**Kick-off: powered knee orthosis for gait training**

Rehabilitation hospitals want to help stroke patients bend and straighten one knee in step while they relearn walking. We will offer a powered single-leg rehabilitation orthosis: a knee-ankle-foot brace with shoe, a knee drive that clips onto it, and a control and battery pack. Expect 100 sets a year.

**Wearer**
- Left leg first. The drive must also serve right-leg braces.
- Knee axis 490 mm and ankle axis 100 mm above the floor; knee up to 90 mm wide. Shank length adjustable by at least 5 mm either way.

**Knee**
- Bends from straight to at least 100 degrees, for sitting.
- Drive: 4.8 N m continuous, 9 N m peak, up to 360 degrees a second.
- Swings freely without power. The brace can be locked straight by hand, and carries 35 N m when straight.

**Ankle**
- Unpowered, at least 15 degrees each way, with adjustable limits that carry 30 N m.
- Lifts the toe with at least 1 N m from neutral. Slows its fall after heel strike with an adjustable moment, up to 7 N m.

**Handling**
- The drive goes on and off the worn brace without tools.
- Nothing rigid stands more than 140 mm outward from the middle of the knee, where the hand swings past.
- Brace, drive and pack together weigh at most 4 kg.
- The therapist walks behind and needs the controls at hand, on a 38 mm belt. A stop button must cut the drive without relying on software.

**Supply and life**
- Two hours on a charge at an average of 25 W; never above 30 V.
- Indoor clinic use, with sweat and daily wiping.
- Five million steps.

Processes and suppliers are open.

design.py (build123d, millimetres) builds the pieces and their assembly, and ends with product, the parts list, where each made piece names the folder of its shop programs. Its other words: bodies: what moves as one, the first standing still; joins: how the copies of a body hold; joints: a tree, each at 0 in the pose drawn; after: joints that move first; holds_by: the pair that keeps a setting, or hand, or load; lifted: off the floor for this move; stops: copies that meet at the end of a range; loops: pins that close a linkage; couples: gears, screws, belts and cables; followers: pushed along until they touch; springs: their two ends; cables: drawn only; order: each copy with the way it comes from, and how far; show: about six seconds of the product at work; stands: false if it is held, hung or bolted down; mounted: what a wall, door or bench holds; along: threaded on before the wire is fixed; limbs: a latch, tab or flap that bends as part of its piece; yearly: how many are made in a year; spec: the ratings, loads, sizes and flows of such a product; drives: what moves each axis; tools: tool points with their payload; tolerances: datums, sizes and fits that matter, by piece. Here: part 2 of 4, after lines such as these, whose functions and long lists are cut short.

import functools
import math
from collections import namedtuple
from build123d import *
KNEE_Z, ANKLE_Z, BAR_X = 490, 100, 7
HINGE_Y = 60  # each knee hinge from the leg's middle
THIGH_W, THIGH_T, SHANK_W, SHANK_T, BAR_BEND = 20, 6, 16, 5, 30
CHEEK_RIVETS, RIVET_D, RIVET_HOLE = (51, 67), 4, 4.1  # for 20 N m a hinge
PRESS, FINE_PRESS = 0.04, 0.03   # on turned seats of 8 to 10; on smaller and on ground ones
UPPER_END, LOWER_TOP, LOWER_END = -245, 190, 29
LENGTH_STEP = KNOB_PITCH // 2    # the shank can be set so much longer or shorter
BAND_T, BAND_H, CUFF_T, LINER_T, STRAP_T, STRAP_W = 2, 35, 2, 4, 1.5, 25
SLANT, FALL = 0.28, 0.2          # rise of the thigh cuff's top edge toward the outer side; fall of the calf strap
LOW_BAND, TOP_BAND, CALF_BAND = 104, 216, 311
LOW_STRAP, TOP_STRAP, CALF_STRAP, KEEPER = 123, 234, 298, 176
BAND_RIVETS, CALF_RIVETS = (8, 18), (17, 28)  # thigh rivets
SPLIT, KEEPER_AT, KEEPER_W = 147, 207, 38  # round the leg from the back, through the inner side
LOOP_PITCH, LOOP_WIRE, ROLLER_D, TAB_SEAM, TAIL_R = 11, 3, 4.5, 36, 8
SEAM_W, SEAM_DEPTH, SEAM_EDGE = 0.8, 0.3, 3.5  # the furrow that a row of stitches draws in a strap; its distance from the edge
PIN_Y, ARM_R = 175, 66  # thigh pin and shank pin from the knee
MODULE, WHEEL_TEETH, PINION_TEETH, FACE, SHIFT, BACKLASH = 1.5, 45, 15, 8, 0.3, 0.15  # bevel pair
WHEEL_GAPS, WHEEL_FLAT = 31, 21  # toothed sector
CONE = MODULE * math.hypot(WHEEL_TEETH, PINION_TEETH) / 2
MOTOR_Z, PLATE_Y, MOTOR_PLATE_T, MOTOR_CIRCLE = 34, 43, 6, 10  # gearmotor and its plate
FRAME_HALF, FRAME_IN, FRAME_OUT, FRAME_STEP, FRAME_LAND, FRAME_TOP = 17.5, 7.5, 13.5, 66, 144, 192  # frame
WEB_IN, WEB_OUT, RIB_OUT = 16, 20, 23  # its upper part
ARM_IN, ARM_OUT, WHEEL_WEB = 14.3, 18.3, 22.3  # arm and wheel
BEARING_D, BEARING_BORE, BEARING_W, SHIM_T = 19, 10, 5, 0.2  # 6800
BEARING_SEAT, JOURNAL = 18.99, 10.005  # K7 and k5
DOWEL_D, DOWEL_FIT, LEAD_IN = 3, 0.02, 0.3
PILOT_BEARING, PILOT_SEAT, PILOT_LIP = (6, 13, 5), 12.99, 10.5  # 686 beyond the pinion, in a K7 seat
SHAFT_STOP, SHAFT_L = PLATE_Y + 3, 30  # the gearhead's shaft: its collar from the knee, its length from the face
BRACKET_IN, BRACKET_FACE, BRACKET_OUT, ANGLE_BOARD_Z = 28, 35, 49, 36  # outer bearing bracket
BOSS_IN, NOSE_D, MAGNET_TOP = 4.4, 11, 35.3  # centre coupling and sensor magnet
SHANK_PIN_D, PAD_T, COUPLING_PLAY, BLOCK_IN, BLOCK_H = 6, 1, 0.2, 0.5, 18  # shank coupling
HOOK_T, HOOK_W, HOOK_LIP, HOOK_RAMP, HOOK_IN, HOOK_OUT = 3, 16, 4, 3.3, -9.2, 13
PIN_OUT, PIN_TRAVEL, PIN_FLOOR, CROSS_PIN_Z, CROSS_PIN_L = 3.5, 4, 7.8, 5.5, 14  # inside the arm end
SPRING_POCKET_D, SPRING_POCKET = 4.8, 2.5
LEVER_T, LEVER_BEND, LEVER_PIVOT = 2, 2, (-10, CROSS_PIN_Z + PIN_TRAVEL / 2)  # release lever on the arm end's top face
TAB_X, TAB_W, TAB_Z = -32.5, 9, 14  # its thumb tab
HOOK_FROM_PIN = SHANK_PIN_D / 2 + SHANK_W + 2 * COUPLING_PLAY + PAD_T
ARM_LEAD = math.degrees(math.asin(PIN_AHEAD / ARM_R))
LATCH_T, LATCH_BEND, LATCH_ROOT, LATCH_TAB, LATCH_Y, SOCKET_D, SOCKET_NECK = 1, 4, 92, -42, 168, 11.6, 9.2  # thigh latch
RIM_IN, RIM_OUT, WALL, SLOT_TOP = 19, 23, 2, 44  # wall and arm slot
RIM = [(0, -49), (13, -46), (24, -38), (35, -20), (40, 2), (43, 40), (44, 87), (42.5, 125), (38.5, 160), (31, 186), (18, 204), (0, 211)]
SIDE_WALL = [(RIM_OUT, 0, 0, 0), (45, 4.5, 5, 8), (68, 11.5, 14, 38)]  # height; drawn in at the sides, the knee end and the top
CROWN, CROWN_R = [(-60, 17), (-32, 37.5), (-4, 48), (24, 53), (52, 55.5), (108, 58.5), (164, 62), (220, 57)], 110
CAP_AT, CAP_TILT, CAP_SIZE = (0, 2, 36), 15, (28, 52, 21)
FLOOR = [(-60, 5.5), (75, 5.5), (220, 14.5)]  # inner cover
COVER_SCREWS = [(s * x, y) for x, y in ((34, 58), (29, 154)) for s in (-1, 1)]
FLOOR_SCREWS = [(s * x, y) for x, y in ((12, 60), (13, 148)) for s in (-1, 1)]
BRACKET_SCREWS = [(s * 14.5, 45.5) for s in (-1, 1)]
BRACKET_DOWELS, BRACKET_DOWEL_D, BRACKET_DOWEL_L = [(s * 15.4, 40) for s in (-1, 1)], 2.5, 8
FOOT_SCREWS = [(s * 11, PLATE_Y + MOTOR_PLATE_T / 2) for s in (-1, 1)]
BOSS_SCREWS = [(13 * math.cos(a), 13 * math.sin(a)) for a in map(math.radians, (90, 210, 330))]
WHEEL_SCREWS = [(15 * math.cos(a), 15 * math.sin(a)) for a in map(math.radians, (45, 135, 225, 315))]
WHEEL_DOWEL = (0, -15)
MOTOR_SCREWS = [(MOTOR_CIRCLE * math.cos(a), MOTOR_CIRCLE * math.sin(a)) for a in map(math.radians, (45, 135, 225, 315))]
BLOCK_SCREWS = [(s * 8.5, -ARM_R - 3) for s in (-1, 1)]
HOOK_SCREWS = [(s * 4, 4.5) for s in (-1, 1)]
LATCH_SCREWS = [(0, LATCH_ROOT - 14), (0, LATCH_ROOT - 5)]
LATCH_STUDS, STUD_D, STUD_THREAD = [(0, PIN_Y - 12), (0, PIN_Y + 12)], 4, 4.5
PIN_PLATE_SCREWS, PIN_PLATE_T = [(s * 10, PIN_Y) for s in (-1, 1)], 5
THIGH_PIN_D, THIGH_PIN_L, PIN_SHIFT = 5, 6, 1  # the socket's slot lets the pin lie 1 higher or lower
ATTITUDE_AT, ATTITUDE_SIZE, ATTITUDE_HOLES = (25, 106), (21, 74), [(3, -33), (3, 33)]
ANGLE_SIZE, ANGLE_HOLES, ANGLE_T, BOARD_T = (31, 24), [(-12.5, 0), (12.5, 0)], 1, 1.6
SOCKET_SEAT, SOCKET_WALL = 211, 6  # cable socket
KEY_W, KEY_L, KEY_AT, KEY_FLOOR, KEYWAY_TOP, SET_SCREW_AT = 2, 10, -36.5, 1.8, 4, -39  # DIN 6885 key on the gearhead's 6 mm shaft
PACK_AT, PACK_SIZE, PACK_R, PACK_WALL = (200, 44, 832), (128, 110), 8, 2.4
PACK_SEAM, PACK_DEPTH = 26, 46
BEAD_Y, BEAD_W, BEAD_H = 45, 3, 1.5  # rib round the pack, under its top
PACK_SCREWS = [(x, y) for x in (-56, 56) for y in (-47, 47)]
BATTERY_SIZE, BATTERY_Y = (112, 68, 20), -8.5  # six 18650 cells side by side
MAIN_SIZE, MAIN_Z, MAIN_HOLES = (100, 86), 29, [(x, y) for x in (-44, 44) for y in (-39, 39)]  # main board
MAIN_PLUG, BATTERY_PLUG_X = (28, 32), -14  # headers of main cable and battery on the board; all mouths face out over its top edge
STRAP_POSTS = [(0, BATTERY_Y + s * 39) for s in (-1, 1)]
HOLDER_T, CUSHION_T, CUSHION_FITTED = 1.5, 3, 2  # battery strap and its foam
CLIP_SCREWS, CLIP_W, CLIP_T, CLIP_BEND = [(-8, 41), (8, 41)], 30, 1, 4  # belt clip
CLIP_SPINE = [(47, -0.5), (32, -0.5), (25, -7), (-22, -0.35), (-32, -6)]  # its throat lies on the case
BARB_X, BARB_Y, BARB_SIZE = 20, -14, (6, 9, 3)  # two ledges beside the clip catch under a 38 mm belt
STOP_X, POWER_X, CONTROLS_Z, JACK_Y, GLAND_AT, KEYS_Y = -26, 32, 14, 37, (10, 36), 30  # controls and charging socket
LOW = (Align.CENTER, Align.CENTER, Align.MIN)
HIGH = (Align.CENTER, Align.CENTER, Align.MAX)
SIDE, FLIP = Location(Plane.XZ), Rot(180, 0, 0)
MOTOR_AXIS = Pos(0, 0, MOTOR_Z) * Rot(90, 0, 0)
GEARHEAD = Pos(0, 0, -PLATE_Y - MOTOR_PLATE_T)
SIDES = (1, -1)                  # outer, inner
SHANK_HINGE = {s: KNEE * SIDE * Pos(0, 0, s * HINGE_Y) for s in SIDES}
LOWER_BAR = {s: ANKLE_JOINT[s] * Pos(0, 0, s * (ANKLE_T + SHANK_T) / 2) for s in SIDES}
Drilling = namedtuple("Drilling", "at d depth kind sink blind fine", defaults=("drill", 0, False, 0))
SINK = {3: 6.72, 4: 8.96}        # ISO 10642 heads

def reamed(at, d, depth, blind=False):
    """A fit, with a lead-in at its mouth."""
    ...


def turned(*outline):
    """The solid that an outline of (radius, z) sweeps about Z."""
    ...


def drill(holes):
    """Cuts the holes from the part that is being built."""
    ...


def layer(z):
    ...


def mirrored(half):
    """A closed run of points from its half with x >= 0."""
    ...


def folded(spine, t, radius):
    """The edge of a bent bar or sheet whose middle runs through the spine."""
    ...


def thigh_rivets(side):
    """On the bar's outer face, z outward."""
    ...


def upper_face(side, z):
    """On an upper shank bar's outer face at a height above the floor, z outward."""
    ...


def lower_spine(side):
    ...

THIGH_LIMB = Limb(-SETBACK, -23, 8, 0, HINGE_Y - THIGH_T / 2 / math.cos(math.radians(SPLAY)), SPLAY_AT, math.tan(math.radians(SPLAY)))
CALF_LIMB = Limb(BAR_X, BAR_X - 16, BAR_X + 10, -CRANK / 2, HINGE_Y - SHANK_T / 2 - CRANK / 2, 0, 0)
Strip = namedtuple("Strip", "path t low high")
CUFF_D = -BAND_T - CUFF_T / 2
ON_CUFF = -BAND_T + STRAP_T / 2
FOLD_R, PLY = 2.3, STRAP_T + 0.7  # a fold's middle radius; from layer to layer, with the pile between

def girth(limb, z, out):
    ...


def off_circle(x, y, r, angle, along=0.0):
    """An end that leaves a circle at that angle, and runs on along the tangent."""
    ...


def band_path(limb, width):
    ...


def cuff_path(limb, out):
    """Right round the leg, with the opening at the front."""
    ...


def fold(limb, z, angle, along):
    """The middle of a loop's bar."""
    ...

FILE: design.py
def tab_path(limb, angle):
    """Sewn to the cuff, and folded back on itself round the loop."""
    def path(z):
        r, over = girth(limb, z, ON_CUFF), girth(limb, z, ON_CUFF + PLY)
        return [off_circle(limb.front, limb.y, r, angle - TAB_SEAM, -3), (limb.front, limb.y, r), (*fold(limb, z, angle, -LOOP_PITCH / 2), -FOLD_R), (limb.front, limb.y, -over), off_circle(limb.front, limb.y, over, angle - TAB_SEAM + 1, -3)]
    return path


def strap_path(limb, tail):
    """Sewn to the cuff, through the loop, and back on its own hook and loop; then its tail."""
    def path(z):
        r = girth(limb, z, ON_CUFF)
        return [off_circle(limb.front, limb.y, r, 245, 3), (limb.front, limb.y, -r), (*fold(limb, z, SPLIT, LOOP_PITCH / 2), FOLD_R), (limb.front, limb.y, girth(limb, z, ON_CUFF + PLY)), *tail(z)]
    return path


def over_bar(limb, z, middle, width, t):
    """The two turns that take a strap over the outer bar."""
    y = limb.y - girth(limb, middle, t + STRAP_T / 2 + 0.05) + 7
    return [(limb.bar + s * width / 2, y, 7 + (z - middle) * limb.taper) for s in (-1, 1)]


def top_tail(z):
    r = girth(THIGH_LIMB, z, STRAP_T / 2 + 0.05)
    return [*over_bar(THIGH_LIMB, z, TOP_STRAP + 30, THIGH_W, THIGH_T), (THIGH_LIMB.back, 0, r), off_circle(THIGH_LIMB.back, 0, r, 306, 42)]


def low_tail(z):
    """Lies over the front edge of the motor unit."""
    turn = (-36, -111, 7 + (z - LOW_STRAP) * THIGH_LIMB.taper)
    return [turn, off_circle(*turn, 256, 16)]


def calf_tail(z):
    turns = over_bar(CALF_LIMB, z, z, SHANK_W, SHANK_T)
    return [*turns, off_circle(*turns[-1], 289, 29)]


def level(z):
    return z, 0, 0


def outward_up(z):
    return z, 0, -SLANT


def backward_down(z):
    return z + FALL * BAR_X, -FALL, 0


STRIPS = {
    "lower_thigh_band": Strip(band_path(THIGH_LIMB, THIGH_W), BAND_T, level(LOW_BAND), level(LOW_BAND + BAND_H)),
    "upper_thigh_band": Strip(band_path(THIGH_LIMB, THIGH_W), BAND_T, outward_up(TOP_BAND), outward_up(TOP_BAND + BAND_H)),
    "calf_band": Strip(band_path(CALF_LIMB, SHANK_W), BAND_T, level(CALF_BAND), level(CALF_BAND + BAND_H)),
    "thigh_cuff": Strip(cuff_path(THIGH_LIMB, CUFF_D), CUFF_T, level(LOW_BAND - 2), outward_up(TOP_STRAP + STRAP_W + 2)),
    "thigh_liner": Strip(cuff_path(THIGH_LIMB, CUFF_D - (CUFF_T + LINER_T) / 2), LINER_T, level(LOW_BAND - 14), outward_up(TOP_STRAP + STRAP_W + 6)),
    "calf_cuff": Strip(cuff_path(CALF_LIMB, CUFF_D), CUFF_T, level(CALF_BAND - 14), level(CALF_BAND + BAND_H + 1)),
    "calf_liner": Strip(cuff_path(CALF_LIMB, CUFF_D - (CUFF_T + LINER_T) / 2), LINER_T, level(CALF_BAND - 20), level(CALF_BAND + BAND_H + 9)),
    "upper_thigh_strap": Strip(strap_path(THIGH_LIMB, top_tail), STRAP_T, outward_up(TOP_STRAP), outward_up(TOP_STRAP + STRAP_W)),
    "lower_thigh_strap": Strip(strap_path(THIGH_LIMB, low_tail), STRAP_T, level(LOW_STRAP), level(LOW_STRAP + STRAP_W)),
    "calf_strap": Strip(strap_path(CALF_LIMB, calf_tail), STRAP_T, backward_down(CALF_STRAP), backward_down(CALF_STRAP + STRAP_W)),
    "upper_thigh_tab": Strip(tab_path(THIGH_LIMB, SPLIT), STRAP_T, outward_up(TOP_STRAP), outward_up(TOP_STRAP + STRAP_W)),
    "lower_thigh_tab": Strip(tab_path(THIGH_LIMB, SPLIT), STRAP_T, level(LOW_STRAP), level(LOW_STRAP + STRAP_W)),
    "calf_tab": Strip(tab_path(CALF_LIMB, SPLIT), STRAP_T, backward_down(CALF_STRAP), backward_down(CALF_STRAP + STRAP_W)),
    "keeper_tab": Strip(tab_path(THIGH_LIMB, KEEPER_AT), STRAP_T, level(KEEPER), level(KEEPER + KEEPER_W)),
}


def course(circles):
    """The straights and arcs round the circles: each is (point and heading at a fraction of it, angle turned)."""
    headings = [math.atan2(b[1] - a[1], b[0] - a[0]) - math.asin((b[2] - a[2]) / math.dist(a[:2], b[:2])) for a, b in zip(circles, circles[1:])]
    touch = lambda c, h: Vector(c[0] + c[2] * math.sin(h), c[1] - c[2] * math.cos(h))
    runs = []
    for k, h in enumerate(headings):
        a, b = touch(circles[k], h), touch(circles[k + 1], h)
        runs.append((lambda f, a=a, b=b, h=h: (a + (b - a) * f, h), 0))
        if k + 1 < len(headings):
            c = circles[k + 1]
            turn = math.copysign((headings[k + 1] - h) * math.copysign(1, c[2]) % math.tau, c[2])
            runs.append((lambda f, c=c, h=h, turn=turn: (touch(c, h + turn * f), h + turn * f), turn))
    return runs


def rulings(strip):
    """For each run of a strip: (its two edge points and its left-hand normal at a fraction of it, angle turned)."""
    z0, z1 = strip.low[0], strip.high[0]

    def across(below, above, f):
        (a, heading), (b, _) = below(f), above(f)
        a, way = a + Vector(0, 0, z0), b - a + Vector(0, 0, z1 - z0)
        ends = [a + way * ((z + gx * a.X + gy * a.Y - a.Z) / (way.Z - gx * way.X - gy * way.Y)) for z, gx, gy in (strip.low, strip.high)]
        return *ends, way.cross(Vector(math.cos(heading), math.sin(heading))).normalized()
    return [(functools.partial(across, below, above), turn) for (below, turn), (above, _) in zip(course(strip.path(z0)), course(strip.path(z1)))]


# The straps are stitched along both edges of their outer face, and across it at these runs and fractions of them.
CROSS_SEAMS = {"upper_thigh_strap": [(5, 0.55), (-1, 0.5)], "lower_thigh_strap": [(5, 0.95), (-1, 0.1)], "calf_strap": [(-3, 0.5), (-1, 0.4)]}


def edge_seams(a, b):
    """Where the two long seams cross the line from one edge of a strap to the other."""
    inward = (b - a).normalized() * SEAM_EDGE
    return a + inward, b - inward


def strip_section(a, b, n, t, stitched):
    up = (b - a).normalized()
    furrows = [seam - up * k * SEAM_W / 2 - n * (t / 2 - SEAM_DEPTH * (k == 0)) for seam in edge_seams(b, a) for k in (-1, 0, 1)]
    return [a + n * t / 2, b + n * t / 2, b - n * t / 2, *furrows * stitched, a - n * t / 2]


def wrapped(name, holes=(), notches=(), tail=0):
    """A strip of even thickness, lofted run by run. tail: radius of the corners at its free end."""
    strip, skins, rims = STRIPS[name], [], []
    runs = rulings(strip)
    for across, turn in runs:
        count = 2 + math.ceil(abs(turn) / 0.2) + bool(turn)
        corners = [strip_section(*across(k / (count - 1)), strip.t, name in CROSS_SEAMS) for k in range(count)]
        rails = [Edge.make_spline(list(points), parameters=list(range(count))) for points in zip(*corners)]
        skins += [Face.make_surface_from_curves(rail, rails[k - 1]) for k, rail in enumerate(rails)]
        rims += [corners[0], corners[-1]]
    with BuildPart() as part:
        add(Solid(Shell(skins + [Face(Wire.make_polygon(rim)) for rim in (rims[0], rims[-1])])).fix())
        if tail:
            a, b, n = runs[-1][0](1)
            end = Plane(a, x_dir=a - runs[-1][0](0)[0], z_dir=-n)
            x, y, _ = end.to_local_coords(b)
            with BuildSketch(end) as offcuts:
                Polygon((-2 * tail, 0), (0, 0), (x, y), (x - 2 * tail, y), align=None)
                offset(amount=0.01, kind=Kind.INTERSECTION)
                add(offcuts.face().fillet_2d(tail, offcuts.vertices().sort_by(Axis.X)[-2:]), mode=Mode.SUBTRACT)
            extrude(amount=strip.t, both=True, mode=Mode.SUBTRACT)
        for run, fraction in CROSS_SEAMS.get(name, ()):
            a, b, n = runs[run][0](fraction)
            start, stop = edge_seams(a, b)
            with BuildSketch(Plane(start - n * strip.t / 2, x_dir=n, z_dir=b - a).offset(SEAM_W)):
                Polygon((SEAM_DEPTH, 0), (-SEAM_DEPTH, SEAM_W), (-SEAM_DEPTH, -SEAM_W), align=None)
            extrude(amount=(stop - start).length - 2 * SEAM_W, mode=Mode.SUBTRACT)
        for at in notches:
            with BuildSketch(Plane(at)):
                with Locations((0, -NOTCH_L / 2)):
                    SlotCenterToCenter(NOTCH_L, NOTCH_W, rotation=90)
            extrude(amount=2 * SHANK_T, both=True, mode=Mode.SUBTRACT)
        drill(holes)
    return part.part


# Room for the lower bars' ends at the shank's shortest setting
NOTCH_W, NOTCH_L = SHANK_W + 2, 20
CALF_NOTCHES = [LOWER_BAR[s] * Pos(0, LOWER_TOP + LENGTH_STEP, lower_spine(s)[-1][1]) for s in SIDES]
THIGH_RIVETS = [SIDE * Pos(0, 0, s * HINGE_Y) * at for s in SIDES for at in thigh_rivets(s)]
SHANK_RIVETS = [SHANK_HINGE[s] * upper_face(s, CALF_BAND + y) for s in SIDES for y in CALF_RIVETS]
STRIP_HOLES = {
    "lower_thigh_band": [Drilling(THIGH_RIVETS[k] * Pos(0, 0, -THIGH_T), RIVET_HOLE, BAND_T) for k in (0, 1, 4, 5)],
    "upper_thigh_band": [Drilling(THIGH_RIVETS[k] * Pos(0, 0, -THIGH_T), RIVET_HOLE, BAND_T) for k in (2, 3, 6, 7)],
    "calf_band": [Drilling(at * Pos(0, 0, -SHANK_T), RIVET_HOLE, BAND_T) for at in SHANK_RIVETS],
    "thigh_cuff": [Drilling(at * Pos(0, 0, -THIGH_T - BAND_T), 7.5, CUFF_T) for at in THIGH_RIVETS],  # room for the rivets' heads
    "calf_cuff": [Drilling(at * Pos(0, 0, -SHANK_T - BAND_T), 7.5, CUFF_T) for at in SHANK_RIVETS],
}


def make_lower_thigh_band():
    return wrapped("lower_thigh_band", STRIP_HOLES["lower_thigh_band"])


def make_upper_thigh_band():
    return wrapped("upper_thigh_band", STRIP_HOLES["upper_thigh_band"])


def make_calf_band():
    return wrapped("calf_band", STRIP_HOLES["calf_band"])


def make_thigh_cuff():
    return wrapped("thigh_cuff", STRIP_HOLES["thigh_cuff"])


def make_calf_cuff():
    return wrapped("calf_cuff", STRIP_HOLES["calf_cuff"], CALF_NOTCHES)


def make_thigh_liner():
    return wrapped("thigh_liner")


def make_calf_liner():
    return wrapped("calf_liner", notches=CALF_NOTCHES)


def make_upper_thigh_strap():
    return wrapped("upper_thigh_strap", tail=TAIL_R)


def make_lower_thigh_strap():
    return wrapped("lower_thigh_strap", tail=TAIL_R)


def make_calf_strap():
    return wrapped("calf_strap", tail=TAIL_R)


def make_upper_thigh_tab():
    return wrapped("upper_thigh_tab")


def make_lower_thigh_tab():
    return wrapped("lower_thigh_tab")


def make_calf_tab():
    return wrapped("calf_tab")


def make_keeper_tab():
    return wrapped("keeper_tab")


def loop_place(limb, name, angle=SPLIT):
    """A wire loop lies on the cuff, with its long bars in the folds."""
    (z0, gx, gy), z1 = STRIPS[name].low, STRIPS[name].high[0]
    x, y = fold(limb, z0, angle, 0)
    z = (z0 + z1) / 2 + gx * x + gy * y
    return Pos(*fold(limb, z, angle, 0), z) * Rot(0, 0, angle) * Rot(0, math.degrees(math.atan(limb.taper)), 0) * Location(Plane.YZ)


# ================================================================ motor unit: frame and gearing
def outer(points, z):
    """Places on a face that looks outward."""
    return [Pos(x, y, z) for x, y in points]


def inner(points, z):
    """Places on a face that looks toward the leg."""
    return [Pos(x, y, z) * FLIP for x, y in points]


PLATE_DOWEL = (0, PLATE_Y + MOTOR_PLATE_T / 2)
ATTITUDE_SCREWS = [(ATTITUDE_AT[0] + x, ATTITUDE_AT[1] + y) for x, y in ATTITUDE_HOLES]
FRAME_T, WEB_T, FRAME_BEARING = FRAME_OUT - FRAME_IN, WEB_OUT - WEB_IN, FRAME_OUT - BEARING_W
FRAME_HOLES = ([Drilling(at, 3, FRAME_T, "tap") for at in outer(BOSS_SCREWS, FRAME_OUT)]
               + [Drilling(at, 3.4, FRAME_T, sink=SINK[3]) for at in inner(FOOT_SCREWS, FRAME_IN)]
               + [reamed(Pos(*PLATE_DOWEL, FRAME_OUT), DOWEL_D - DOWEL_FIT, FRAME_T)]
               + [Drilling(at, 3, 7, "tap", blind=True) for at in inner(FLOOR_SCREWS[:2], FRAME_IN)]
               + [Drilling(at, 3, RIB_OUT - WEB_IN, "tap") for at in outer(FLOOR_SCREWS[2:] + PIN_PLATE_SCREWS + LATCH_STUDS, RIB_OUT)]
               + [Drilling(at, 3, WEB_T, "tap") for at in outer(LATCH_SCREWS, WEB_OUT)]
               + [Drilling(at, 2.5, RIB_OUT - WEB_IN, "tap") for at in outer(ATTITUDE_SCREWS, RIB_OUT)])
SEAT_LIP = 16.6  # clears the bearing's inner ring


def make_frame():
    """The motor plate stands against its step: step and dowel take the knee's moment."""
    step, wing = PLATE_Y + MOTOR_PLATE_T + 0.03, ATTITUDE_SCREWS[0][0]
    with BuildPart() as part:
        with BuildSketch(layer(FRAME_IN)):  # lower part, round the knee
            Circle(FRAME_HALF)
            Rectangle(2 * FRAME_HALF, FRAME_STEP, align=(Align.CENTER, Align.MIN))
        extrude(amount=FRAME_T)
        with Locations((0, step, FRAME_OUT)):
            Box(2 * FRAME_HALF, FRAME_STEP - step, WEB_IN - FRAME_OUT, align=(Align.CENTER, Align.MIN, Align.MIN))
        with BuildSketch(layer(WEB_IN)) as web:  # upper part, with two ears for the attitude board
            with Locations((0, step)):
                Rectangle(2 * FRAME_HALF, FRAME_TOP - step, align=(Align.CENTER, Align.MIN))
            with Locations([(wing - 6, y) for _, y in ATTITUDE_SCREWS]):
                SlotCenterToCenter(12, 7)
            fillet([v for v in web.vertices() if v.Y > step + 1 and abs(abs(v.X) - FRAME_HALF) < 0.01], 3.5)
        extrude(amount=RIB_OUT - WEB_IN)
        with BuildSketch(layer(WEB_OUT)):  # channel between the ribs, and room under the board
            with Locations((0, FRAME_TOP / 2 + 10)):
                Rectangle(2 * FRAME_HALF - 6, FRAME_TOP)
            with Locations((FRAME_HALF + 5, ATTITUDE_AT[1])):
                Rectangle(20, ATTITUDE_SIZE[1] + 8)
            with Locations(*ATTITUDE_SCREWS):
                Circle(2.6, mode=Mode.SUBTRACT)
            with Locations((0, FRAME_LAND)):
                Rectangle(2 * FRAME_HALF, FRAME_TOP, align=(Align.CENTER, Align.MIN), mode=Mode.SUBTRACT)
        extrude(amount=RIB_OUT - WEB_OUT, mode=Mode.SUBTRACT)
        with BuildSketch():  # lightening slots, and the thigh socket's long opening
            with Locations((0, 125)):
                SlotOverall(62, 14, rotation=90)
            with Locations((-7, 30), (7, 30)):
                SlotOverall(16, 8, rotation=90)
            with Locations((0, PIN_Y)):
                SlotCenterToCenter(2 * PIN_SHIFT, SOCKET_D + 0.8, rotation=90)
            Circle(SEAT_LIP / 2)
        extrude(amount=RIB_OUT, mode=Mode.SUBTRACT)
        with Locations((0, 0, FRAME_BEARING)):  # seat of a 6800 bearing
            Cylinder(BEARING_SEAT / 2, BEARING_W, align=LOW, mode=Mode.SUBTRACT)
        chamfer([e for e in part.edges().filter_by(GeomType.CIRCLE) if abs(e.radius - BEARING_SEAT / 2) < 0.01 and e.center().Z > FRAME_OUT - 0.01], LEAD_IN)
        drill(FRAME_HOLES)
    return part.part


# The motor plate lies in the gearhead's own place: z down the thigh from the gearhead's face, y outward from its axis.
ON_PLATE = (MOTOR_AXIS * GEARHEAD).inverse()
BRACKET_SCREW_AT = [Pos(x, PLATE_Y + MOTOR_PLATE_T, z) * Rot(-90, 0, 0) for x, z in BRACKET_SCREWS]

BRACKET_DOWEL_AT = [Pos(x, PLATE_Y, z) * Rot(-90, 0, 0) for x, z in BRACKET_DOWELS]
MOTOR_PILOT = 13  # the gearhead's pilot
MOTOR_PLATE_HOLES = ([Drilling(at, 3.4, MOTOR_PLATE_T, sink=SINK[3]) for at in outer(MOTOR_SCREWS, MOTOR_PLATE_T)]
                     + [reamed(FLIP, MOTOR_PILOT, MOTOR_PLATE_T)]
                     + [reamed(Pos(x, z - MOTOR_Z, 0) * FLIP, BRACKET_DOWEL_D - DOWEL_FIT, MOTOR_PLATE_T) for x, z in BRACKET_DOWELS]
                     + [Drilling(Pos(x, z - MOTOR_Z, MOTOR_PLATE_T), 3.4, MOTOR_PLATE_T) for x, z in BRACKET_SCREWS]
                     + [Drilling(ON_PLATE * at, 3, 7, "tap", blind=True) for at in inner(FOOT_SCREWS, FRAME_OUT)]
                     + [reamed(ON_PLATE * Pos(*PLATE_DOWEL, FRAME_OUT) * FLIP, DOWEL_D + DOWEL_FIT, 6, blind=True)])


def make_motor_plate():
    with BuildPart() as part:
        with BuildSketch() as outline:
            with Locations((0, FRAME_OUT - MOTOR_Z)):
                Rectangle(2 * FRAME_HALF + 1, BRACKET_OUT - FRAME_OUT, align=(Align.CENTER, Align.MIN))
            fillet(outline.vertices().group_by(Axis.Y)[-1], HOOD_R)
        extrude(amount=MOTOR_PLATE_T)
        drill(MOTOR_PLATE_HOLES)
    return part.part


BRACKET_R, BRACKET_NECK, PINION_ROOM, HOOD, HOOD_R = 15.5, 25, 13.7, 18.5, 3
PILOT_BOSS, PILOT_BOSS_IN, PILOT_DEPTH = (12, 9), 25.7, 7  # boss under the pinion's bearing; room for the shaft's end
BRACKET_HOLES = ([Drilling(at * Pos(0, 0, -MOTOR_PLATE_T), 3, 7, "tap", blind=True) for at in BRACKET_SCREW_AT]
                 + [reamed(at, BRACKET_DOWEL_D + DOWEL_FIT, BRACKET_DOWEL_L / 2 + 1, blind=True) for at in BRACKET_DOWEL_AT]
                 + [Drilling(at, 2, ANGLE_BOARD_Z - BRACKET_IN, "tap") for at in outer(ANGLE_HOLES, ANGLE_BOARD_Z)])


def make_bearing_bracket():
    """Carries the knee shaft's outer bearing and the one beyond the pinion, which takes three quarters of the 320 N tooth force. Two dowels line it up with the gearhead."""
    with BuildPart() as part:
        with BuildSketch(layer(BRACKET_IN)):
            Circle(BRACKET_R)
            Rectangle(2 * BRACKET_R, BRACKET_NECK, align=(Align.CENTER, Align.MIN))
        extrude(amount=BRACKET_FACE - BRACKET_IN)
        with BuildSketch(Plane.XZ.offset(-HOOD)) as hood:
            with Locations((0, BRACKET_FACE)):
                Rectangle(2 * FRAME_HALF + 1, BRACKET_OUT - BRACKET_FACE, align=(Align.CENTER, Align.MIN))
            fillet(hood.vertices().group_by(Axis.Y)[-1], HOOD_R)
        extrude(amount=HOOD - PLATE_Y)
        with BuildSketch(Plane.XZ.offset(-BRACKET_NECK)):
            with Locations((0, MOTOR_Z)):
                Circle(PINION_ROOM)
        extrude(amount=-PLATE_Y, mode=Mode.SUBTRACT)
        with BuildSketch(layer(PILOT_BOSS_IN)) as boss:
            with Locations((0, BRACKET_NECK)):
                Rectangle(*PILOT_BOSS, align=(Align.CENTER, Align.MAX))
            fillet(boss.vertices().group_by(Axis.Y)[0], 3)
        extrude(amount=BRACKET_IN - PILOT_BOSS_IN)
        with Locations(MOTOR_AXIS * Pos(0, 0, -BRACKET_NECK)):  # seat of a 686 bearing
            Cylinder(PILOT_SEAT / 2, PILOT_BEARING[2], align=LOW, mode=Mode.SUBTRACT)
            Cylinder(PILOT_LIP / 2, PILOT_DEPTH, align=LOW, mode=Mode.SUBTRACT)
            Cone(PILOT_SEAT / 2 + LEAD_IN, PILOT_SEAT / 2, LEAD_IN, align=LOW, mode=Mode.SUBTRACT)
        with Locations(*outer(ANGLE_HOLES, BRACKET_FACE)):
            Cylinder(2.2, ANGLE_BOARD_Z - BRACKET_FACE, align=LOW)
        with Locations((0, 0, BRACKET_IN)):  # seat of a 6800 bearing
            Cylinder(BEARING_SEAT / 2, BEARING_W, align=LOW, mode=Mode.SUBTRACT)
            Cylinder(SEAT_LIP / 2, BRACKET_FACE - BRACKET_IN, align=LOW, mode=Mode.SUBTRACT)
        chamfer([e for e in part.edges().filter_by(GeomType.CIRCLE) if abs(e.radius - BEARING_SEAT / 2) < 0.01 and e.center().Z < BRACKET_IN + 0.01], LEAD_IN)
        drill(BRACKET_HOLES)
    return part.part


# Both bevel gears have their cones' apex at the origin, and their bodies below it. Their teeth are hardened, and run in lithium EP grease.
Bevel = namedtuple("Bevel", "teeth shift angle")
WHEEL = Bevel(WHEEL_TEETH, -SHIFT, math.atan2(WHEEL_TEETH, PINION_TEETH))
SMALL = Bevel(PINION_TEETH, SHIFT, math.atan2(PINION_TEETH, WHEEL_TEETH))
TOE = 1 - FACE / CONE


def on_cone(gear, across, up, size=1.0):
    """A point of the tooth gap on +y: across the gap, and up from the pitch cone at the heel."""
    return Vector(across, CONE * math.sin(gear.angle) + up * math.cos(gear.angle), up * math.sin(gear.angle) - CONE * math.cos(gear.angle)) * size


def flank(gear, count=6):
    """The 20 degree involute at the heel, from the root's corner to above the tip, as (across, up)."""
    pitch_r, pressure = CONE * math.tan(gear.angle), math.radians(20)
    base, involute = pitch_r * math.cos(pressure), lambda a: math.tan(a) - a
    half = (MODULE * (math.pi / 2 - 2 * gear.shift * math.tan(pressure)) + BACKLASH / 2) / 2 / pitch_r
    first, top = max(base, pitch_r - MODULE * (1.02 - gear.shift)), pitch_r + MODULE * (1.15 + gear.shift)
    radii = [first + (top - first) * k / (count - 1) for k in range(count)]
    points = [(r * math.sin(a), r * math.cos(a) - pitch_r) for r in radii for a in [half - involute(pressure) + involute(math.acos(base / r))]]
    return [(points[0][0], -MODULE * (1.2 - gear.shift))] + points


def tooth_gap(gear):
    sections = []
    for size in (TOE - 0.08, 1.08):
        right, left = ([on_cone(gear, s * x, up, size) for x, up in flank(gear)] for s in (1, -1))
        over = on_cone(gear, 0, MODULE * (1.5 + gear.shift), size)
        sections.append(Wire([Edge.make_line(right[0], right[1]), Edge.make_spline(right[1:]), Edge.make_three_point_arc(right[-1], over, left[-1]),
                              Edge.make_spline(left[:0:-1]), Edge.make_line(left[1], left[0]), Edge.make_line(left[0], right[0])]))
    return Solid.make_loft(sections, ruled=True)


def tips(gear):
    """(radius, z) of the tip cone at the toe and at the heel."""
    return [(p.Y, p.Z) for p in (on_cone(gear, 0, MODULE * (1 + gear.shift), size) for size in (TOE, 1))]


WHEEL_BACK, WHEEL_DISH, DISH_R, WHEEL_BORE = ARM_OUT - MOTOR_Z, WHEEL_WEB - MOTOR_Z, 0.8, 12
WHEEL_HOLES = ([Drilling(at, 3.4, WHEEL_WEB - ARM_OUT, sink=SINK[3]) for at in outer(WHEEL_SCREWS, WHEEL_DISH)]
               + [reamed(Pos(*WHEEL_DOWEL, WHEEL_DISH), DOWEL_D + DOWEL_FIT, WHEEL_WEB - ARM_OUT)])
WHEEL_FIRST = -(WHEEL_GAPS - 1) / 2 * 360 / WHEEL_TEETH


def wheel_blank():
    toe, heel = tips(WHEEL)
    return turned((WHEEL_BORE / 2, WHEEL_BACK), (heel[0], WHEEL_BACK), heel, toe, (WHEEL_BORE / 2, toe[1]))


def make_bevel_wheel():
    """Teeth for 120 degrees each way, so that the unit fits either leg."""
    with BuildPart() as part:
        add(wheel_blank())
        with BuildSketch(Plane.XZ) as dish:
            with Locations((0, WHEEL_DISH)):
                Rectangle(tips(WHEEL)[0][0], 10, align=(Align.MIN, Align.MIN))
            fillet(dish.vertices().group_by(Axis.X)[-1], DISH_R)
        revolve(axis=Axis.Z, mode=Mode.SUBTRACT)
        split(bisect_by=Plane((0, -WHEEL_FLAT, 0), z_dir=(0, 1, 0)), keep=Keep.TOP)
        with PolarLocations(0, WHEEL_GAPS, WHEEL_FIRST, WHEEL_GAPS * 360 / WHEEL_TEETH):
            add(tooth_gap(WHEEL), mode=Mode.SUBTRACT)
        drill(WHEEL_HOLES)
    return part.part


HUB_D, HUB_STEP, HUB_NECK, MOTOR_SHAFT = 14, 0.5 - PLATE_Y, 11, PILOT_BEARING[0]
HUB_END = SHIM_T - SHAFT_STOP    # the tooth thrust holds the hub on a shim against the shaft's collar, which sets the mesh
SET_SCREW = Pos(0, 0, SET_SCREW_AT) * Rot(0, 90, 0)
PINION_HOLES = [Drilling(SET_SCREW * Pos(0, 0, HUB_D / 2), 3, (HUB_D - MOTOR_SHAFT) / 2, "tap")]


def pinion_blank():
    toe, heel = tips(SMALL)
    back = heel[1] - 1.5
    with BuildPart() as part:
        with BuildSketch(Plane.XZ) as outline:
            Polygon((MOTOR_SHAFT / 2, HUB_END), (HUB_NECK / 2 - 0.4, HUB_END), (HUB_NECK / 2, HUB_END + 0.4), (HUB_NECK / 2, HUB_STEP), (HUB_D / 2 - 0.4, HUB_STEP), (HUB_D / 2, HUB_STEP + 0.4),
                    (HUB_D / 2, back), (heel[0] - 2, back), (heel[0], heel[1] - 0.6), heel, toe, (MOTOR_SHAFT / 2, toe[1]), align=None)
            fillet(outline.vertices().sort_by_distance((HUB_D / 2, back))[0], 0.8)
        revolve(axis=Axis.Z)
    return part.part


def make_bevel_pinion():
    with BuildPart() as part:
        add(pinion_blank())
        with PolarLocations(0, PINION_TEETH):
            add(tooth_gap(SMALL), mode=Mode.SUBTRACT)
        with BuildSketch():
            Rectangle(KEYWAY_TOP, KEY_W + 0.02, align=(Align.MIN, Align.CENTER))
        extrude(amount=HUB_END, mode=Mode.SUBTRACT)
        drill(PINION_HOLES)
    return part.part


SHAFT_COLLAR, MAGNET_D, MAGNET_T = 16, 6, 2.5  # the magnet has its poles across its diameter


SHOULDERS = (FRAME_OUT + SHIM_T, BRACKET_IN - SHIM_T)


def make_pivot_shaft(stock=0):
    """Ground journals for the 6800 bearings; the collar pilots the arm and stops the wheel. The shims set mesh and end play."""
    r, seat, collar = JOURNAL / 2 + stock, (WHEEL_BORE + FINE_PRESS) / 2 + stock, (SHAFT_COLLAR - 0.05) / 2
    (low, high), free = SHOULDERS, WHEEL_BORE / 2 - 0.1
    with BuildPart() as part:
        with BuildSketch(Plane.XZ):
            Polygon((0, FRAME_BEARING), (r - 0.4, FRAME_BEARING), (r, FRAME_BEARING + 0.4), (r, low), (6.2, low), (6.2, ARM_IN), (collar - 0.4, ARM_IN), (collar, ARM_IN + 0.4), (collar, ARM_OUT),
                    (seat, ARM_OUT), (seat, WHEEL_WEB + 0.5), (free, WHEEL_WEB + 1), (free, high), (r, high), (r, MAGNET_TOP - 0.4), (r - 0.4, MAGNET_TOP), (0, MAGNET_TOP), align=None)
        revolve(axis=Axis.Z)
        with Locations((0, 0, MAGNET_TOP)):
            Cylinder(MAGNET_D / 2 + 0.05, MAGNET_T, align=HIGH, mode=Mode.SUBTRACT)
    return part.part


BOSS_HOLES = [Drilling(at, 3.4, FRAME_IN - BOSS_IN, sink=SINK[3]) for at in inner(BOSS_SCREWS, BOSS_IN)]


def make_centre_boss():
    """Piloted in the frame; its recess takes the nose of the knee pivot."""
    spigot, nose = (SEAT_LIP - 0.05) / 2, BOSS_IN - 0.7
    with BuildPart() as part:
        with BuildSketch(Plane.XZ):
            Polygon((0, nose), (8, nose), (8.7, BOSS_IN), (FRAME_HALF - 0.4, BOSS_IN), (FRAME_HALF, BOSS_IN + 0.4), (FRAME_HALF, FRAME_IN), (spigot, FRAME_IN), (spigot, FRAME_IN + 0.4), (spigot - 0.3, FRAME_IN + 0.7), (0, FRAME_IN + 0.7), align=None)
        revolve(axis=Axis.Z)
        drill([Drilling(Pos(0, 0, nose) * FLIP, NOSE_D + 0.1, FRAME_IN + 0.7 - nose, "ream", NOSE_D + 1.1)] + BOSS_HOLES)
    return part.part


# ================================================================ motor unit: arm and couplings
ARM_T = ARM_OUT - ARM_IN
ARM_HOLES = ([Drilling(at, 3, ARM_T, "tap") for at in outer(WHEEL_SCREWS, ARM_OUT)] + [Drilling(at, 3.4, ARM_T, sink=SINK[3]) for at in outer(BLOCK_SCREWS, ARM_OUT)]
             + [reamed(Pos(*WHEEL_DOWEL, ARM_OUT), DOWEL_D - DOWEL_FIT, ARM_T), reamed(Pos(0, 0, ARM_OUT), SHAFT_COLLAR, ARM_T)])


def make_drive_arm():
    end = -ARM_R - BLOCK_H / 2
    with BuildPart() as part:
        with BuildSketch(layer(ARM_IN)) as outline:
            Polygon(*mirrored([(0, end), (25, end), (25, end + 15), (18, end + 28), (18, 0), (0, 0)]), align=None)
            fillet([v for v in outline.vertices() if v.Y < -1 and abs(v.X) > 1], 6)
            Circle(21)
        extrude(amount=ARM_T)
        with Locations((0, -ARM_R, ARM_IN)):
            Cylinder(SPRING_POCKET_D / 2, SPRING_POCKET, align=LOW, mode=Mode.SUBTRACT)
        drill(ARM_HOLES)
    return part.part


# Each end of the block lies along the shank bar when that end's hook is in use. A hook's z points away from the block, its y is the unit's z.
BLOCK_HALF = HOOK_FROM_PIN / math.cos(math.radians(ARM_LEAD))
HOOKS = [Pos(s * BLOCK_HALF, -ARM_R, 0) * Rot(0, 0, 90 - s * (90 - ARM_LEAD)) * Location(Plane.YZ) for s in (1, -1)]  # rear, front
BLOCK_TOP = BLOCK_H / 2 - ARM_R
LEVER_STUD = Pos(LEVER_PIVOT[0], BLOCK_TOP, LEVER_PIVOT[1]) * Rot(-90, 0, 0)
BLOCK_HOLES = ([Drilling(at, 3, ARM_IN - BLOCK_IN - 6, "tap", blind=True) for at in outer(BLOCK_SCREWS, ARM_IN)]
               + [reamed(Pos(0, -ARM_R, ARM_IN), SHANK_PIN_D + 0.05, ARM_IN - BLOCK_IN), Drilling(LEVER_STUD, 3, STUD_THREAD + 0.8, "tap", blind=True)]
               + [Drilling(hook * at, 3, 5.8, "tap", blind=True) for hook in HOOKS for at in outer(HOOK_SCREWS, 0)])
CROSS_SLOT_FLOOR = SHANK_PIN_D / 3 - ARM_R


def make_arm_end():
    flare = BLOCK_H / 2 * math.tan(math.radians(ARM_LEAD))
    with BuildPart() as part:
        with BuildSketch(layer(BLOCK_IN)) as outline:
            with Locations((0, -ARM_R)):
                Polygon((-BLOCK_HALF - flare, -BLOCK_H / 2), (BLOCK_HALF + flare, -BLOCK_H / 2), (BLOCK_HALF - flare, BLOCK_H / 2), (flare - BLOCK_HALF, BLOCK_H / 2), align=None)
            fillet(outline.vertices(), 0.8)
        extrude(amount=ARM_IN - BLOCK_IN)
        with BuildSketch(Plane.XZ.offset(-BLOCK_TOP)):  # the cross pin stops on this slot's inner end
            with Locations((0, CROSS_PIN_Z + PIN_TRAVEL / 2 + 0.2)):
                SlotCenterToCenter(PIN_TRAVEL, DOWEL_D + 0.4, rotation=90)
        extrude(amount=BLOCK_TOP - CROSS_SLOT_FLOOR, mode=Mode.SUBTRACT)
        drill(BLOCK_HOLES)
    return part.part


PAD_AT, PAD_D, PAD_STEM, PAD_STAKE = (0, -SHANK_T / 2), 4.8, 3, 4.2
HOOK_HOLES = [Drilling(at, 3.4, HOOK_T, sink=SINK[3]) for at in outer(HOOK_SCREWS, HOOK_T)] + [Drilling(Pos(*PAD_AT, HOOK_T), PAD_STEM, HOOK_T, sink=PAD_STAKE)]


LIP_FACE = -SHANK_T - 0.3


def make_hook():
    """Its lip reaches behind the shank bar, so that the unit can't come off sideways. The ramp draws the arm in, however far the pin has lifted it."""
    reach = HOOK_LIP + HOOK_RAMP
    with BuildPart() as part:
        with BuildSketch(layer(-reach)):
            with Locations((0, (HOOK_IN + HOOK_OUT) / 2)):
                RectangleRounded(HOOK_W, HOOK_OUT - HOOK_IN, 2)
        extrude(amount=reach + HOOK_T)
        with BuildSketch(Plane.YZ):
            Polygon((LIP_FACE, 0), (LIP_FACE, -HOOK_LIP), (LIP_FACE - HOOK_RAMP, -reach), (HOOK_OUT, -reach), (HOOK_OUT, 0), align=None)
        extrude(amount=HOOK_W, both=True, mode=Mode.SUBTRACT)
        drill(HOOK_HOLES)
    return part.part


def pad_blank(length):
    with BuildPart() as part:
        Cylinder(PAD_STEM / 2 - 0.02, length, align=LOW)
        Cylinder(PAD_D / 2, PAD_T, align=HIGH)
    return part.part


def make_hook_pad():
    """Its stem is staked hot into the hook's countersink."""
    with BuildPart() as part:
        add(pad_blank(HOOK_T))
        with Locations((0, 0, HOOK_T)):
            Cone(PAD_STEM / 2 - 0.02, PAD_STAKE / 2 - 0.02, (PAD_STAKE - PAD_STEM) / 2, align=HIGH)
    return part.part


PIN_TOP = ARM_IN - PIN_TRAVEL
SHANK_PIN_HOLES = [Drilling(Pos(0, SHANK_PIN_D / 2, CROSS_PIN_Z) * Rot(-90, 0, 0), DOWEL_D - DOWEL_FIT, SHANK_PIN_D, "ream")]


def shank_pin_blank():
    r, pocket = SHANK_PIN_D / 2, SPRING_POCKET_D / 2
    return turned((0, -PIN_OUT), (r - 0.3, -PIN_OUT), (r, 0.3 - PIN_OUT), (r, PIN_TOP), (pocket, PIN_TOP), (pocket, PIN_FLOOR), (0, PIN_FLOOR))


def make_shank_pin():
    """The bar presses it back as the unit goes on; it springs out beside the bar when the arm turns. The release lever draws it back by its cross pin."""
    with BuildPart() as part:
        add(shank_pin_blank())
        drill(SHANK_PIN_HOLES)
    return part.part


LEVER_MID = BLOCK_TOP + 0.05 + LEVER_T / 2
LEVER_SWING = 2 * math.degrees(math.atan(PIN_TRAVEL / 2 / -LEVER_PIVOT[0]))
LEVER_SPINE = [(LEVER_MID, TAB_Z - LEVER_BEND - LEVER_T), (LEVER_MID, TAB_Z), (BLOCK_TOP - BLOCK_H, TAB_Z)]


def make_release_lever():
    """About 4 N on the tab, toward the leg, draw the shank pin clear of the bar; the arm then turns its hook off the bar."""
    (x, z), root = LEVER_PIVOT, LEVER_SPINE[0][1]
    with BuildPart() as part:
        with BuildSketch(Plane.XZ.offset(-LEVER_MID)):
            with Locations(Pos(x / 2, (z + CROSS_PIN_Z) / 2) * Rot(0, 0, -LEVER_SWING / 2)):
                SlotCenterToCenter(math.hypot(x, z - CROSS_PIN_Z), 8)
            Polygon((x, z - 4), (x, z + 4), (TAB_X + TAB_W / 2, root), (TAB_X - TAB_W / 2, root), (TAB_X - TAB_W / 2, root - 4), align=None)
            with Locations(LEVER_PIVOT):
                Circle(STUD_D / 2 + 0.1, mode=Mode.SUBTRACT)
            with Locations(Pos(0, CROSS_PIN_Z) * Rot(0, 0, -LEVER_SWING / 2)):
                SlotCenterToCenter(0.8, DOWEL_D + 0.2, mode=Mode.SUBTRACT)
        extrude(amount=LEVER_T / 2, both=True)
        with BuildSketch(Plane.YZ.offset(TAB_X)):
            add(folded(LEVER_SPINE, LEVER_T, LEVER_BEND))
        extrude(amount=TAB_W / 2, both=True)
        fillet(part.edges().filter_by(Axis.Z).group_by(Axis.Y)[0], 3)
    return part.part


PIN_PLATE_TOP = RIB_OUT + PIN_PLATE_T
PIN_PLATE_HOLES = [reamed(Pos(0, PIN_Y, PIN_PLATE_TOP), THIGH_PIN_D, PIN_PLATE_T)] + [Drilling(at, 3.2, PIN_PLATE_T) for at in outer(PIN_PLATE_SCREWS, PIN_PLATE_TOP)]


def make_pin_plate():
    with BuildPart() as part:
        with BuildSketch(layer(RIB_OUT)):
            with Locations((0, PIN_Y)):
                RectangleRounded(31, 20, 4)
        extrude(amount=PIN_PLATE_T)
        drill(PIN_PLATE_HOLES)
    return part.part


def make_thigh_pin():
    """Pressed through its plate. Its shoulder is z = 0."""
    seat, free, length = (THIGH_PIN_D + FINE_PRESS) / 2, THIGH_PIN_D / 2 - 0.02, PIN_PLATE_T + THIGH_PIN_L
    with BuildPart() as part:
        with BuildSketch(Plane.XZ):
            Polygon((0, -length), (free - 1, -length), (free, 1.2 - length), (free, -PIN_PLATE_T), (seat, 0.2 - PIN_PLATE_T), (seat, 0), (4.5, 0), (4.5, 1.6), (4.1, 2), (0, 2), align=None)
        revolve(axis=Axis.Z)
    return part.part


LATCH_MID, LATCH_EYE, LATCH_BITE, LATCH_LEAF = WEB_IN - LATCH_T / 2, 7, 1, 3.8
LATCH_SLOTS = (1.4, 2.8)         # travel at each stud; the lower one is the stop
LATCH_SPINE = [(LATCH_TAB + 8, LATCH_MID), (LATCH_TAB, LATCH_MID), (LATCH_TAB, LATCH_MID - 11)]
LATCH_HOLES = [Drilling(at, 3.4, LATCH_T) for at in outer(LATCH_SCREWS, WEB_IN)]


def make_thigh_latch():
    """A spring arm whose eye drops into the socket's groove; 5 N on the tab push it free. Two studs back it against a pull, and end its travel."""
    eye = (SOCKET_D / 2 - LATCH_BITE - LATCH_EYE, PIN_Y)
    with BuildPart() as part:
        with BuildSketch(layer(WEB_IN - LATCH_T)) as blank:
            with Locations((0, LATCH_ROOT - 9.5)):
                RectangleRounded(13, 19, 2)
            with Locations((0, LATCH_ROOT)):
                Rectangle(LATCH_LEAF, PIN_Y - LATCH_ROOT, align=(Align.CENTER, Align.MIN))
            with Locations((-1, PIN_Y)):
                RectangleRounded(14, 34, 2)
            fillet([v for v in blank.vertices() if abs(abs(v.X) - LATCH_LEAF / 2) < 0.01], 1.5)
            with Locations((LATCH_TAB + 8, LATCH_Y)):
                Rectangle(-LATCH_TAB - 8, 12, align=(Align.MIN, Align.CENTER))
            with Locations(eye):
                Circle(LATCH_EYE + 3)
                Circle(LATCH_EYE, mode=Mode.SUBTRACT)
            for (x, y), travel in zip(LATCH_STUDS, LATCH_SLOTS):
                with Locations((x + 0.1 - travel / 2, y)):
                    SlotOverall(STUD_D + 0.2 + travel, STUD_D + 0.4, mode=Mode.SUBTRACT)
        extrude(amount=LATCH_T)
        with BuildSketch(Plane.XZ.offset(-LATCH_Y)):
            add(folded(LATCH_SPINE, LATCH_T, LATCH_BEND))
        extrude(amount=6, both=True)
        drill(LATCH_HOLES)
    return part.part


# ================================================================ motor unit: covers
def teardrop(z, side=0.0, knee=None, top=None):
    """The housing's outline at a height, drawn in at its sides and its two ends."""
    knee, top = side if knee is None else knee, side if top is None else top
    half, low, high = max(x for x, _ in RIM), RIM[0][1], RIM[-1][1]
    run = mirrored(RIM)
    steps = [0]
    for a, b in zip(run, run[1:] + run[:1]):
        steps.append(steps[-1] + math.dist(a, b))
    points = [Vector(x * (1 - side / half), y + knee - (knee + top) * (y - low) / (high - low), z) for x, y in run]
    return Wire([Edge.make_spline(points, periodic=True, parameters=steps)])


@functools.cache
def crown(lift):
    """All that lies under the housing's crowned face."""
    with BuildLine(Plane.YZ) as ridge:
        Spline(*[(y, z + lift) for y, z in CROWN])
    sections, drop = [], CROWN_R - math.sqrt(CROWN_R ** 2 - 55 ** 2)
    for p in (ridge.line.edge() @ (k / 16) for k in range(17)):
        a, b = p + Vector(-55, 0, -drop), p + Vector(55, 0, -drop)
        sections.append(Wire([Edge.make_three_point_arc(a, p, b), *Wire.make_polygon([b, (b.X, b.Y, -10), (a.X, a.Y, -10), a], close=False).edges()]))
    return Solid.make_loft(sections)


@functools.cache
def shell_body(wall):
    """The outer cover as a solid, or the room under so much wall."""
    rows = [(z - bool(wall) * (k == 0), side + wall * 1.1, knee + wall * 1.1, top + wall * (1 + 0.4 * k)) for k, (z, side, knee, top) in enumerate(SIDE_WALL)]
    return Solid.make_loft([teardrop(*row) for row in rows]) & crown(-wall * 1.05)


def window(grown):
    with BuildSketch() as oval:
        with Locations((0, CAP_AT[1] + 1)):
            Ellipse(19 + grown, 41 + grown)
    return oval.sketch


SOCKET_AXIS = Pos(0, SOCKET_SEAT, MOTOR_Z) * Rot(-90, 0, 0)
PRINT_PLAY = 0.2                 # round a thread in a sintered panel
INSERT_HOLE, INSERT_L = 4, 4  # M3 heat-set inserts


def make_outer_cover():
    with BuildPart() as posts:
        with Locations(*outer(COVER_SCREWS, RIM_OUT)):
            Cylinder(4, 50, align=LOW)
        add(shell_body(WALL / 2), mode=Mode.INTERSECT)
    with BuildPart() as part:
        add(shell_body(0))
        add(shell_body(WALL), mode=Mode.SUBTRACT)
        add(posts.part)
        with Locations(SOCKET_AXIS):  # collar for the socket's 12 mm panel hole
            Cylinder(10.5, 12, align=HIGH)
            Cylinder(6 + PRINT_PLAY, 30, mode=Mode.SUBTRACT)
        with Locations(SOCKET_AXIS * Pos(0, 0, -SOCKET_WALL)):
            Cylinder(8.5, 12, align=HIGH, mode=Mode.SUBTRACT)
        with BuildSketch(layer(RIM_OUT + 3)):
            add(window(0))
        extrude(amount=50, mode=Mode.SUBTRACT)
        with Locations(*outer(COVER_SCREWS, RIM_OUT)):
            Cylinder(INSERT_HOLE / 2, INSERT_L + 2, align=LOW, mode=Mode.SUBTRACT)
    return part.part


def dome(wall):
    across, along, high = (size - wall for size in CAP_SIZE)
    with BuildPart() as egg:
        with BuildSketch():
            Ellipse(high, along)
            split(bisect_by=Plane.YZ)
        revolve(axis=Axis.Y)
    return egg.part.rotate(Axis.Y, 90).transform_geometry(Matrix([[across / high, 0, 0, 0], [0, 1, 0, 0], [0, 0, 1, 0]])).moved(Pos(*CAP_AT) * Rot(CAP_TILT, 0, 0))


def make_knee_cap():
    """Glued on the cover; its lip finds the window."""
    with BuildPart() as lip:
        with BuildSketch():
            add(window(-0.3))
        extrude(amount=70)
        add(crown(-1.5), mode=Mode.SUBTRACT)
        add(crown(1), mode=Mode.INTERSECT)
    with BuildPart() as room:
        with BuildSketch():
            add(window(-1.6))
        extrude(amount=70)
        add(dome(WALL), mode=Mode.INTERSECT)
    with BuildPart() as part:
        add(dome(0))
        add(crown(0.1), mode=Mode.SUBTRACT)
        add(lip.part)
        add(room.part, mode=Mode.SUBTRACT)
    return part.part


def make_rim():
    """Stiffens the outer cover along the arm's slot, and shows as the bright edge."""
    with BuildPart() as part:
        with BuildSketch(layer(RIM_IN)):
            add(Face(teardrop(0, -1)))
            add(Face(teardrop(0, 3.6)), mode=Mode.SUBTRACT)
            with Locations([(x + math.copysign(4, x), y) for x, y in COVER_SCREWS]):
                Rectangle(8, 9.4)
            with Locations(*COVER_SCREWS):
                Circle(4.7)
                Circle(1.7, mode=Mode.SUBTRACT)
        extrude(amount=RIM_OUT - RIM_IN)
    return part.part


def above_floor(lift):
    with BuildPart() as room:
        with BuildSketch(Plane.YZ):
            Polygon(*[(y, z + lift) for y, z in FLOOR], (FLOOR[-1][0], 30), (FLOOR[0][0], 30), align=None)
        extrude(amount=60, both=True)
    return room.part


FLOOR_SEATS = [FLOOR[0][1], FLOOR[0][1], 11.5, 11.5]
COVER_SEAT = RIM_IN - 2


def make_inner_cover():
    """A shallow dish on the frame. Round the knee its wall stops short of the rim, and the arm swings in that slot."""
    low = FLOOR[0][1] - 1
    with BuildPart() as hollow:
        add(Solid.make_loft([teardrop(low, 7 + WALL), teardrop(RIM_IN + 1, WALL - 0.4)]))
        add(above_floor(WALL), mode=Mode.INTERSECT)
        with Locations(*COVER_SCREWS):
            Cylinder(4.7, 30, align=LOW, mode=Mode.SUBTRACT)
        with Locations(*FLOOR_SCREWS[2:]):
            Cylinder(4.4, WEB_IN, align=LOW, mode=Mode.SUBTRACT)
    with BuildPart() as part:
        add(Solid.make_loft([teardrop(low, 7), teardrop(RIM_IN, 0)]))
        add(above_floor(0), mode=Mode.INTERSECT)
        add(hollow.part, mode=Mode.SUBTRACT)
        with Locations((0, SLOT_TOP, ARM_IN - 0.7)):
            Box(120, 120, 10, align=(Align.CENTER, Align.MAX, Align.MIN), mode=Mode.SUBTRACT)
        with Locations((LATCH_TAB, LATCH_Y, WEB_IN - LATCH_T - 0.5)):  # notch for the latch
            Box(24, 17, 10, align=LOW, mode=Mode.SUBTRACT)
        Cylinder(FRAME_HALF + 0.3, 10, align=LOW, mode=Mode.SUBTRACT)
        with BuildSketch():  # openings for the thigh socket and the latch's studs
            with Locations((0, PIN_Y)):
                Circle(SOCKET_D / 2 + PIN_SHIFT + 0.5)
                SlotCenterToCenter(math.dist(*LATCH_STUDS), 8.4, rotation=90)
        extrude(amount=WEB_IN, mode=Mode.SUBTRACT)
        with Locations((*LATCH_STUDS[1], WEB_IN - LATCH_T - 0.6)):  # room for the latch's end
            Box(22, 14, 3, align=LOW, mode=Mode.SUBTRACT)
        with Locations(*COVER_SCREWS, *FLOOR_SCREWS):
            Cylinder(1.7, 30, align=LOW, mode=Mode.SUBTRACT)
        with Locations(*outer(COVER_SCREWS, COVER_SEAT), *outer(FLOOR_SCREWS[2:], FLOOR_SEATS[2])):
            Cylinder(3.1, 15, align=HIGH, mode=Mode.SUBTRACT)
    return part.part


def bare_board(size, holes, d, t, pegs=()):
    with BuildPart() as part:
        with BuildSketch():
            RectangleRounded(*size, 2)
            for place, across in [(hole, d) for hole in holes] + [(peg, 3) for peg in pegs]:
                with Locations(place):
                    Circle(across / 2, mode=Mode.SUBTRACT)
        extrude(amount=t)
    return part.part


def make_attitude_board():
    return bare_board(ATTITUDE_SIZE, ATTITUDE_HOLES, 2.7, BOARD_T)


def make_angle_board():
    return bare_board(ANGLE_SIZE, ANGLE_HOLES, 2.2, ANGLE_T)


def make_main_board():
    """With the peg holes of a right-angle Micro-Fit header, 5 from the edge that it faces."""
    return bare_board(MAIN_SIZE, MAIN_HOLES, 3.2, BOARD_T, [(MAIN_PLUG[0] + s * 5.35, MAIN_PLUG[1] + 5.82) for s in SIDES])


# ================================================================ control pack
MAIN_SCREWS = [(x, BATTERY_Y + y) for x, y in MAIN_HOLES]
STRAP_SEAT_Z = PACK_WALL + BATTERY_SIZE[2] + CUSHION_FITTED
ON_TOP = lambda x: Pos(x, PACK_SIZE[1] / 2, CONTROLS_Z) * Rot(-90, 0, 0)
JACK_PLACE = Pos(-PACK_SIZE[0] / 2, JACK_Y, CONTROLS_Z) * Rot(0, -90, 0)
GLAND_PLACE = Pos(PACK_SIZE[0] / 2, *GLAND_AT) * Rot(0, 90, 0)
PACK_SEAT, ROCKER_CUT, KEYS_SIZE = PACK_SEAM - 6, (19.2, 13), (70, 20, 0.8)  # the rocker's standard cut-out and the key strip


def pack_tub(floor, seam):
    """An open box with round corners and a soft edge, and a column in each corner."""
    with BuildPart() as part:
        with BuildSketch(layer(floor)):
            RectangleRounded(*PACK_SIZE, PACK_R)
        extrude(amount=seam - floor)
        fillet(part.faces().sort_by(Axis.Z)[0 if seam > floor else -1].edges(), 3)
        with BuildSketch(Plane.XZ.offset(-BEAD_Y)):
            RectangleRounded(PACK_SIZE[0] + 2 * BEAD_H, PACK_DEPTH + BEAD_H, 3 + BEAD_H, align=(Align.CENTER, Align.MIN))
            split(bisect_by=Plane.ZX.offset(seam), keep=Keep.BOTTOM if seam > floor else Keep.TOP)
        extrude(amount=BEAD_W / 2, both=True)
        with BuildSketch(layer(floor + math.copysign(PACK_WALL, seam - floor))):
            RectangleRounded(PACK_SIZE[0] - 2 * PACK_WALL, PACK_SIZE[1] - 2 * PACK_WALL, PACK_R - PACK_WALL)
            with Locations([(x + math.copysign(3, x), y + math.copysign(3, y)) for x, y in PACK_SCREWS]):
                RectangleRounded(14.4, 14.4, 4.2, mode=Mode.SUBTRACT)
        extrude(amount=seam - floor, mode=Mode.SUBTRACT)
    return part.part

def make_pack_case():
    with BuildPart() as part:
        add(pack_tub(0, PACK_SEAM))
        with BuildSketch(layer(PACK_WALL)):  # fence round the battery
            with Locations((0, BATTERY_Y)):
                Rectangle(BATTERY_SIZE[0] + 4, BATTERY_SIZE[1] + 4)
                Rectangle(BATTERY_SIZE[0] + 0.6, BATTERY_SIZE[1] + 0.6, mode=Mode.SUBTRACT)
        extrude(amount=11)
        for points, top in ((MAIN_SCREWS, MAIN_Z), (STRAP_POSTS, STRAP_SEAT_Z)):
            with Locations(*outer(points, PACK_WALL)):
                Cylinder(4, top - PACK_WALL, align=LOW)
            with Locations(*outer(points, top)):
                Cylinder(INSERT_HOLE / 2, INSERT_L + 2, align=HIGH, mode=Mode.SUBTRACT)
        with Locations(*outer(CLIP_SCREWS, 0)):
            Cylinder(4, INSERT_L + 4, align=LOW)
            Cylinder(INSERT_HOLE / 2, INSERT_L + 2, align=LOW, mode=Mode.SUBTRACT)
        with BuildSketch(*[Plane.YZ.offset(s * BARB_X) for s in SIDES]):
            Polygon((BARB_Y, 0), (BARB_Y - BARB_SIZE[1], 0), (BARB_Y - 1.5, -BARB_SIZE[2]), (BARB_Y, -BARB_SIZE[2]), align=None)
        extrude(amount=BARB_SIZE[0] / 2, both=True)
        with Locations(*outer(PACK_SCREWS, PACK_SEAT)):
            Cylinder(3.1, PACK_SEAT, align=HIGH, mode=Mode.SUBTRACT)
            Cylinder(1.7, PACK_SEAM, align=LOW, mode=Mode.SUBTRACT)
        with Locations(ON_TOP(STOP_X)):  # 16 mm panel hole
            Cylinder(8 + PRINT_PLAY, 2 * PACK_WALL + 1, mode=Mode.SUBTRACT)
        with Locations(ON_TOP(POWER_X)):
            Box(*ROCKER_CUT, 2 * PACK_WALL + 1, mode=Mode.SUBTRACT)
        with Locations(JACK_PLACE):
            Cylinder(4 + PRINT_PLAY, 2 * PACK_WALL + 1, mode=Mode.SUBTRACT)
    return part.part


def make_pack_lid():
    with BuildPart() as part:
        add(pack_tub(PACK_DEPTH, PACK_SEAM))
        with BuildSketch(layer(PACK_SEAM - 2)):  # tongues that find the case
            with GridLocations(PACK_SIZE[0] - 2 * PACK_WALL - 2.1, 0, 2, 1):
                Rectangle(1.5, 2 * PACK_SCREWS[1][1] - 9)
        extrude(amount=3.2)
        with BuildSketch(layer(PACK_SEAM + 0.3)):
            with GridLocations(PACK_SIZE[0] - 2 * PACK_WALL - 1.1, 0, 2, 1):
                Rectangle(2.5, 2 * PACK_SCREWS[1][1] - 9)
        extrude(amount=1.2)
        with Locations(*outer(PACK_SCREWS, PACK_SEAM)):
            Cylinder(INSERT_HOLE / 2, INSERT_L + 2, align=LOW, mode=Mode.SUBTRACT)
        with Locations((0, KEYS_Y, PACK_DEPTH)):  # bed of the key strip, and the slot for its tail
            Box(KEYS_SIZE[0] + 0.6, KEYS_SIZE[1] + 0.6, 0.6, align=HIGH, mode=Mode.SUBTRACT)
            Box(16, 3, 2 * PACK_WALL + 1, mode=Mode.SUBTRACT)
        with Locations(GLAND_PLACE):
            Cylinder(5 + PRINT_PLAY, 2 * PACK_WALL + 1, mode=Mode.SUBTRACT)
    return part.part


def make_battery_strap():
    with BuildPart() as part:
        with BuildSketch(layer(STRAP_SEAT_Z)):
            with Locations((0, BATTERY_Y)):
                RectangleRounded(20, 87, 4)
            with Locations(*STRAP_POSTS):
                Circle(1.7, mode=Mode.SUBTRACT)
        extrude(amount=HOLDER_T)
    return part.part


def make_battery_pad():
    """Drawn free; the strap squeezes it by a third."""
    with BuildPart() as part:
        with BuildSketch():
            RectangleRounded(18, 50, 3)
        extrude(amount=-CUSHION_T)
    return part.part


CLIP_HOLES = [Drilling(at, 3.4, CLIP_T) for at in outer(CLIP_SCREWS, 0)]


def make_belt_clip():
    with BuildPart() as part:
        with BuildSketch(Plane.YZ):
            add(folded(CLIP_SPINE, CLIP_T, CLIP_BEND))
        extrude(amount=CLIP_W / 2, both=True)
        drill(CLIP_HOLES)
    return part.part
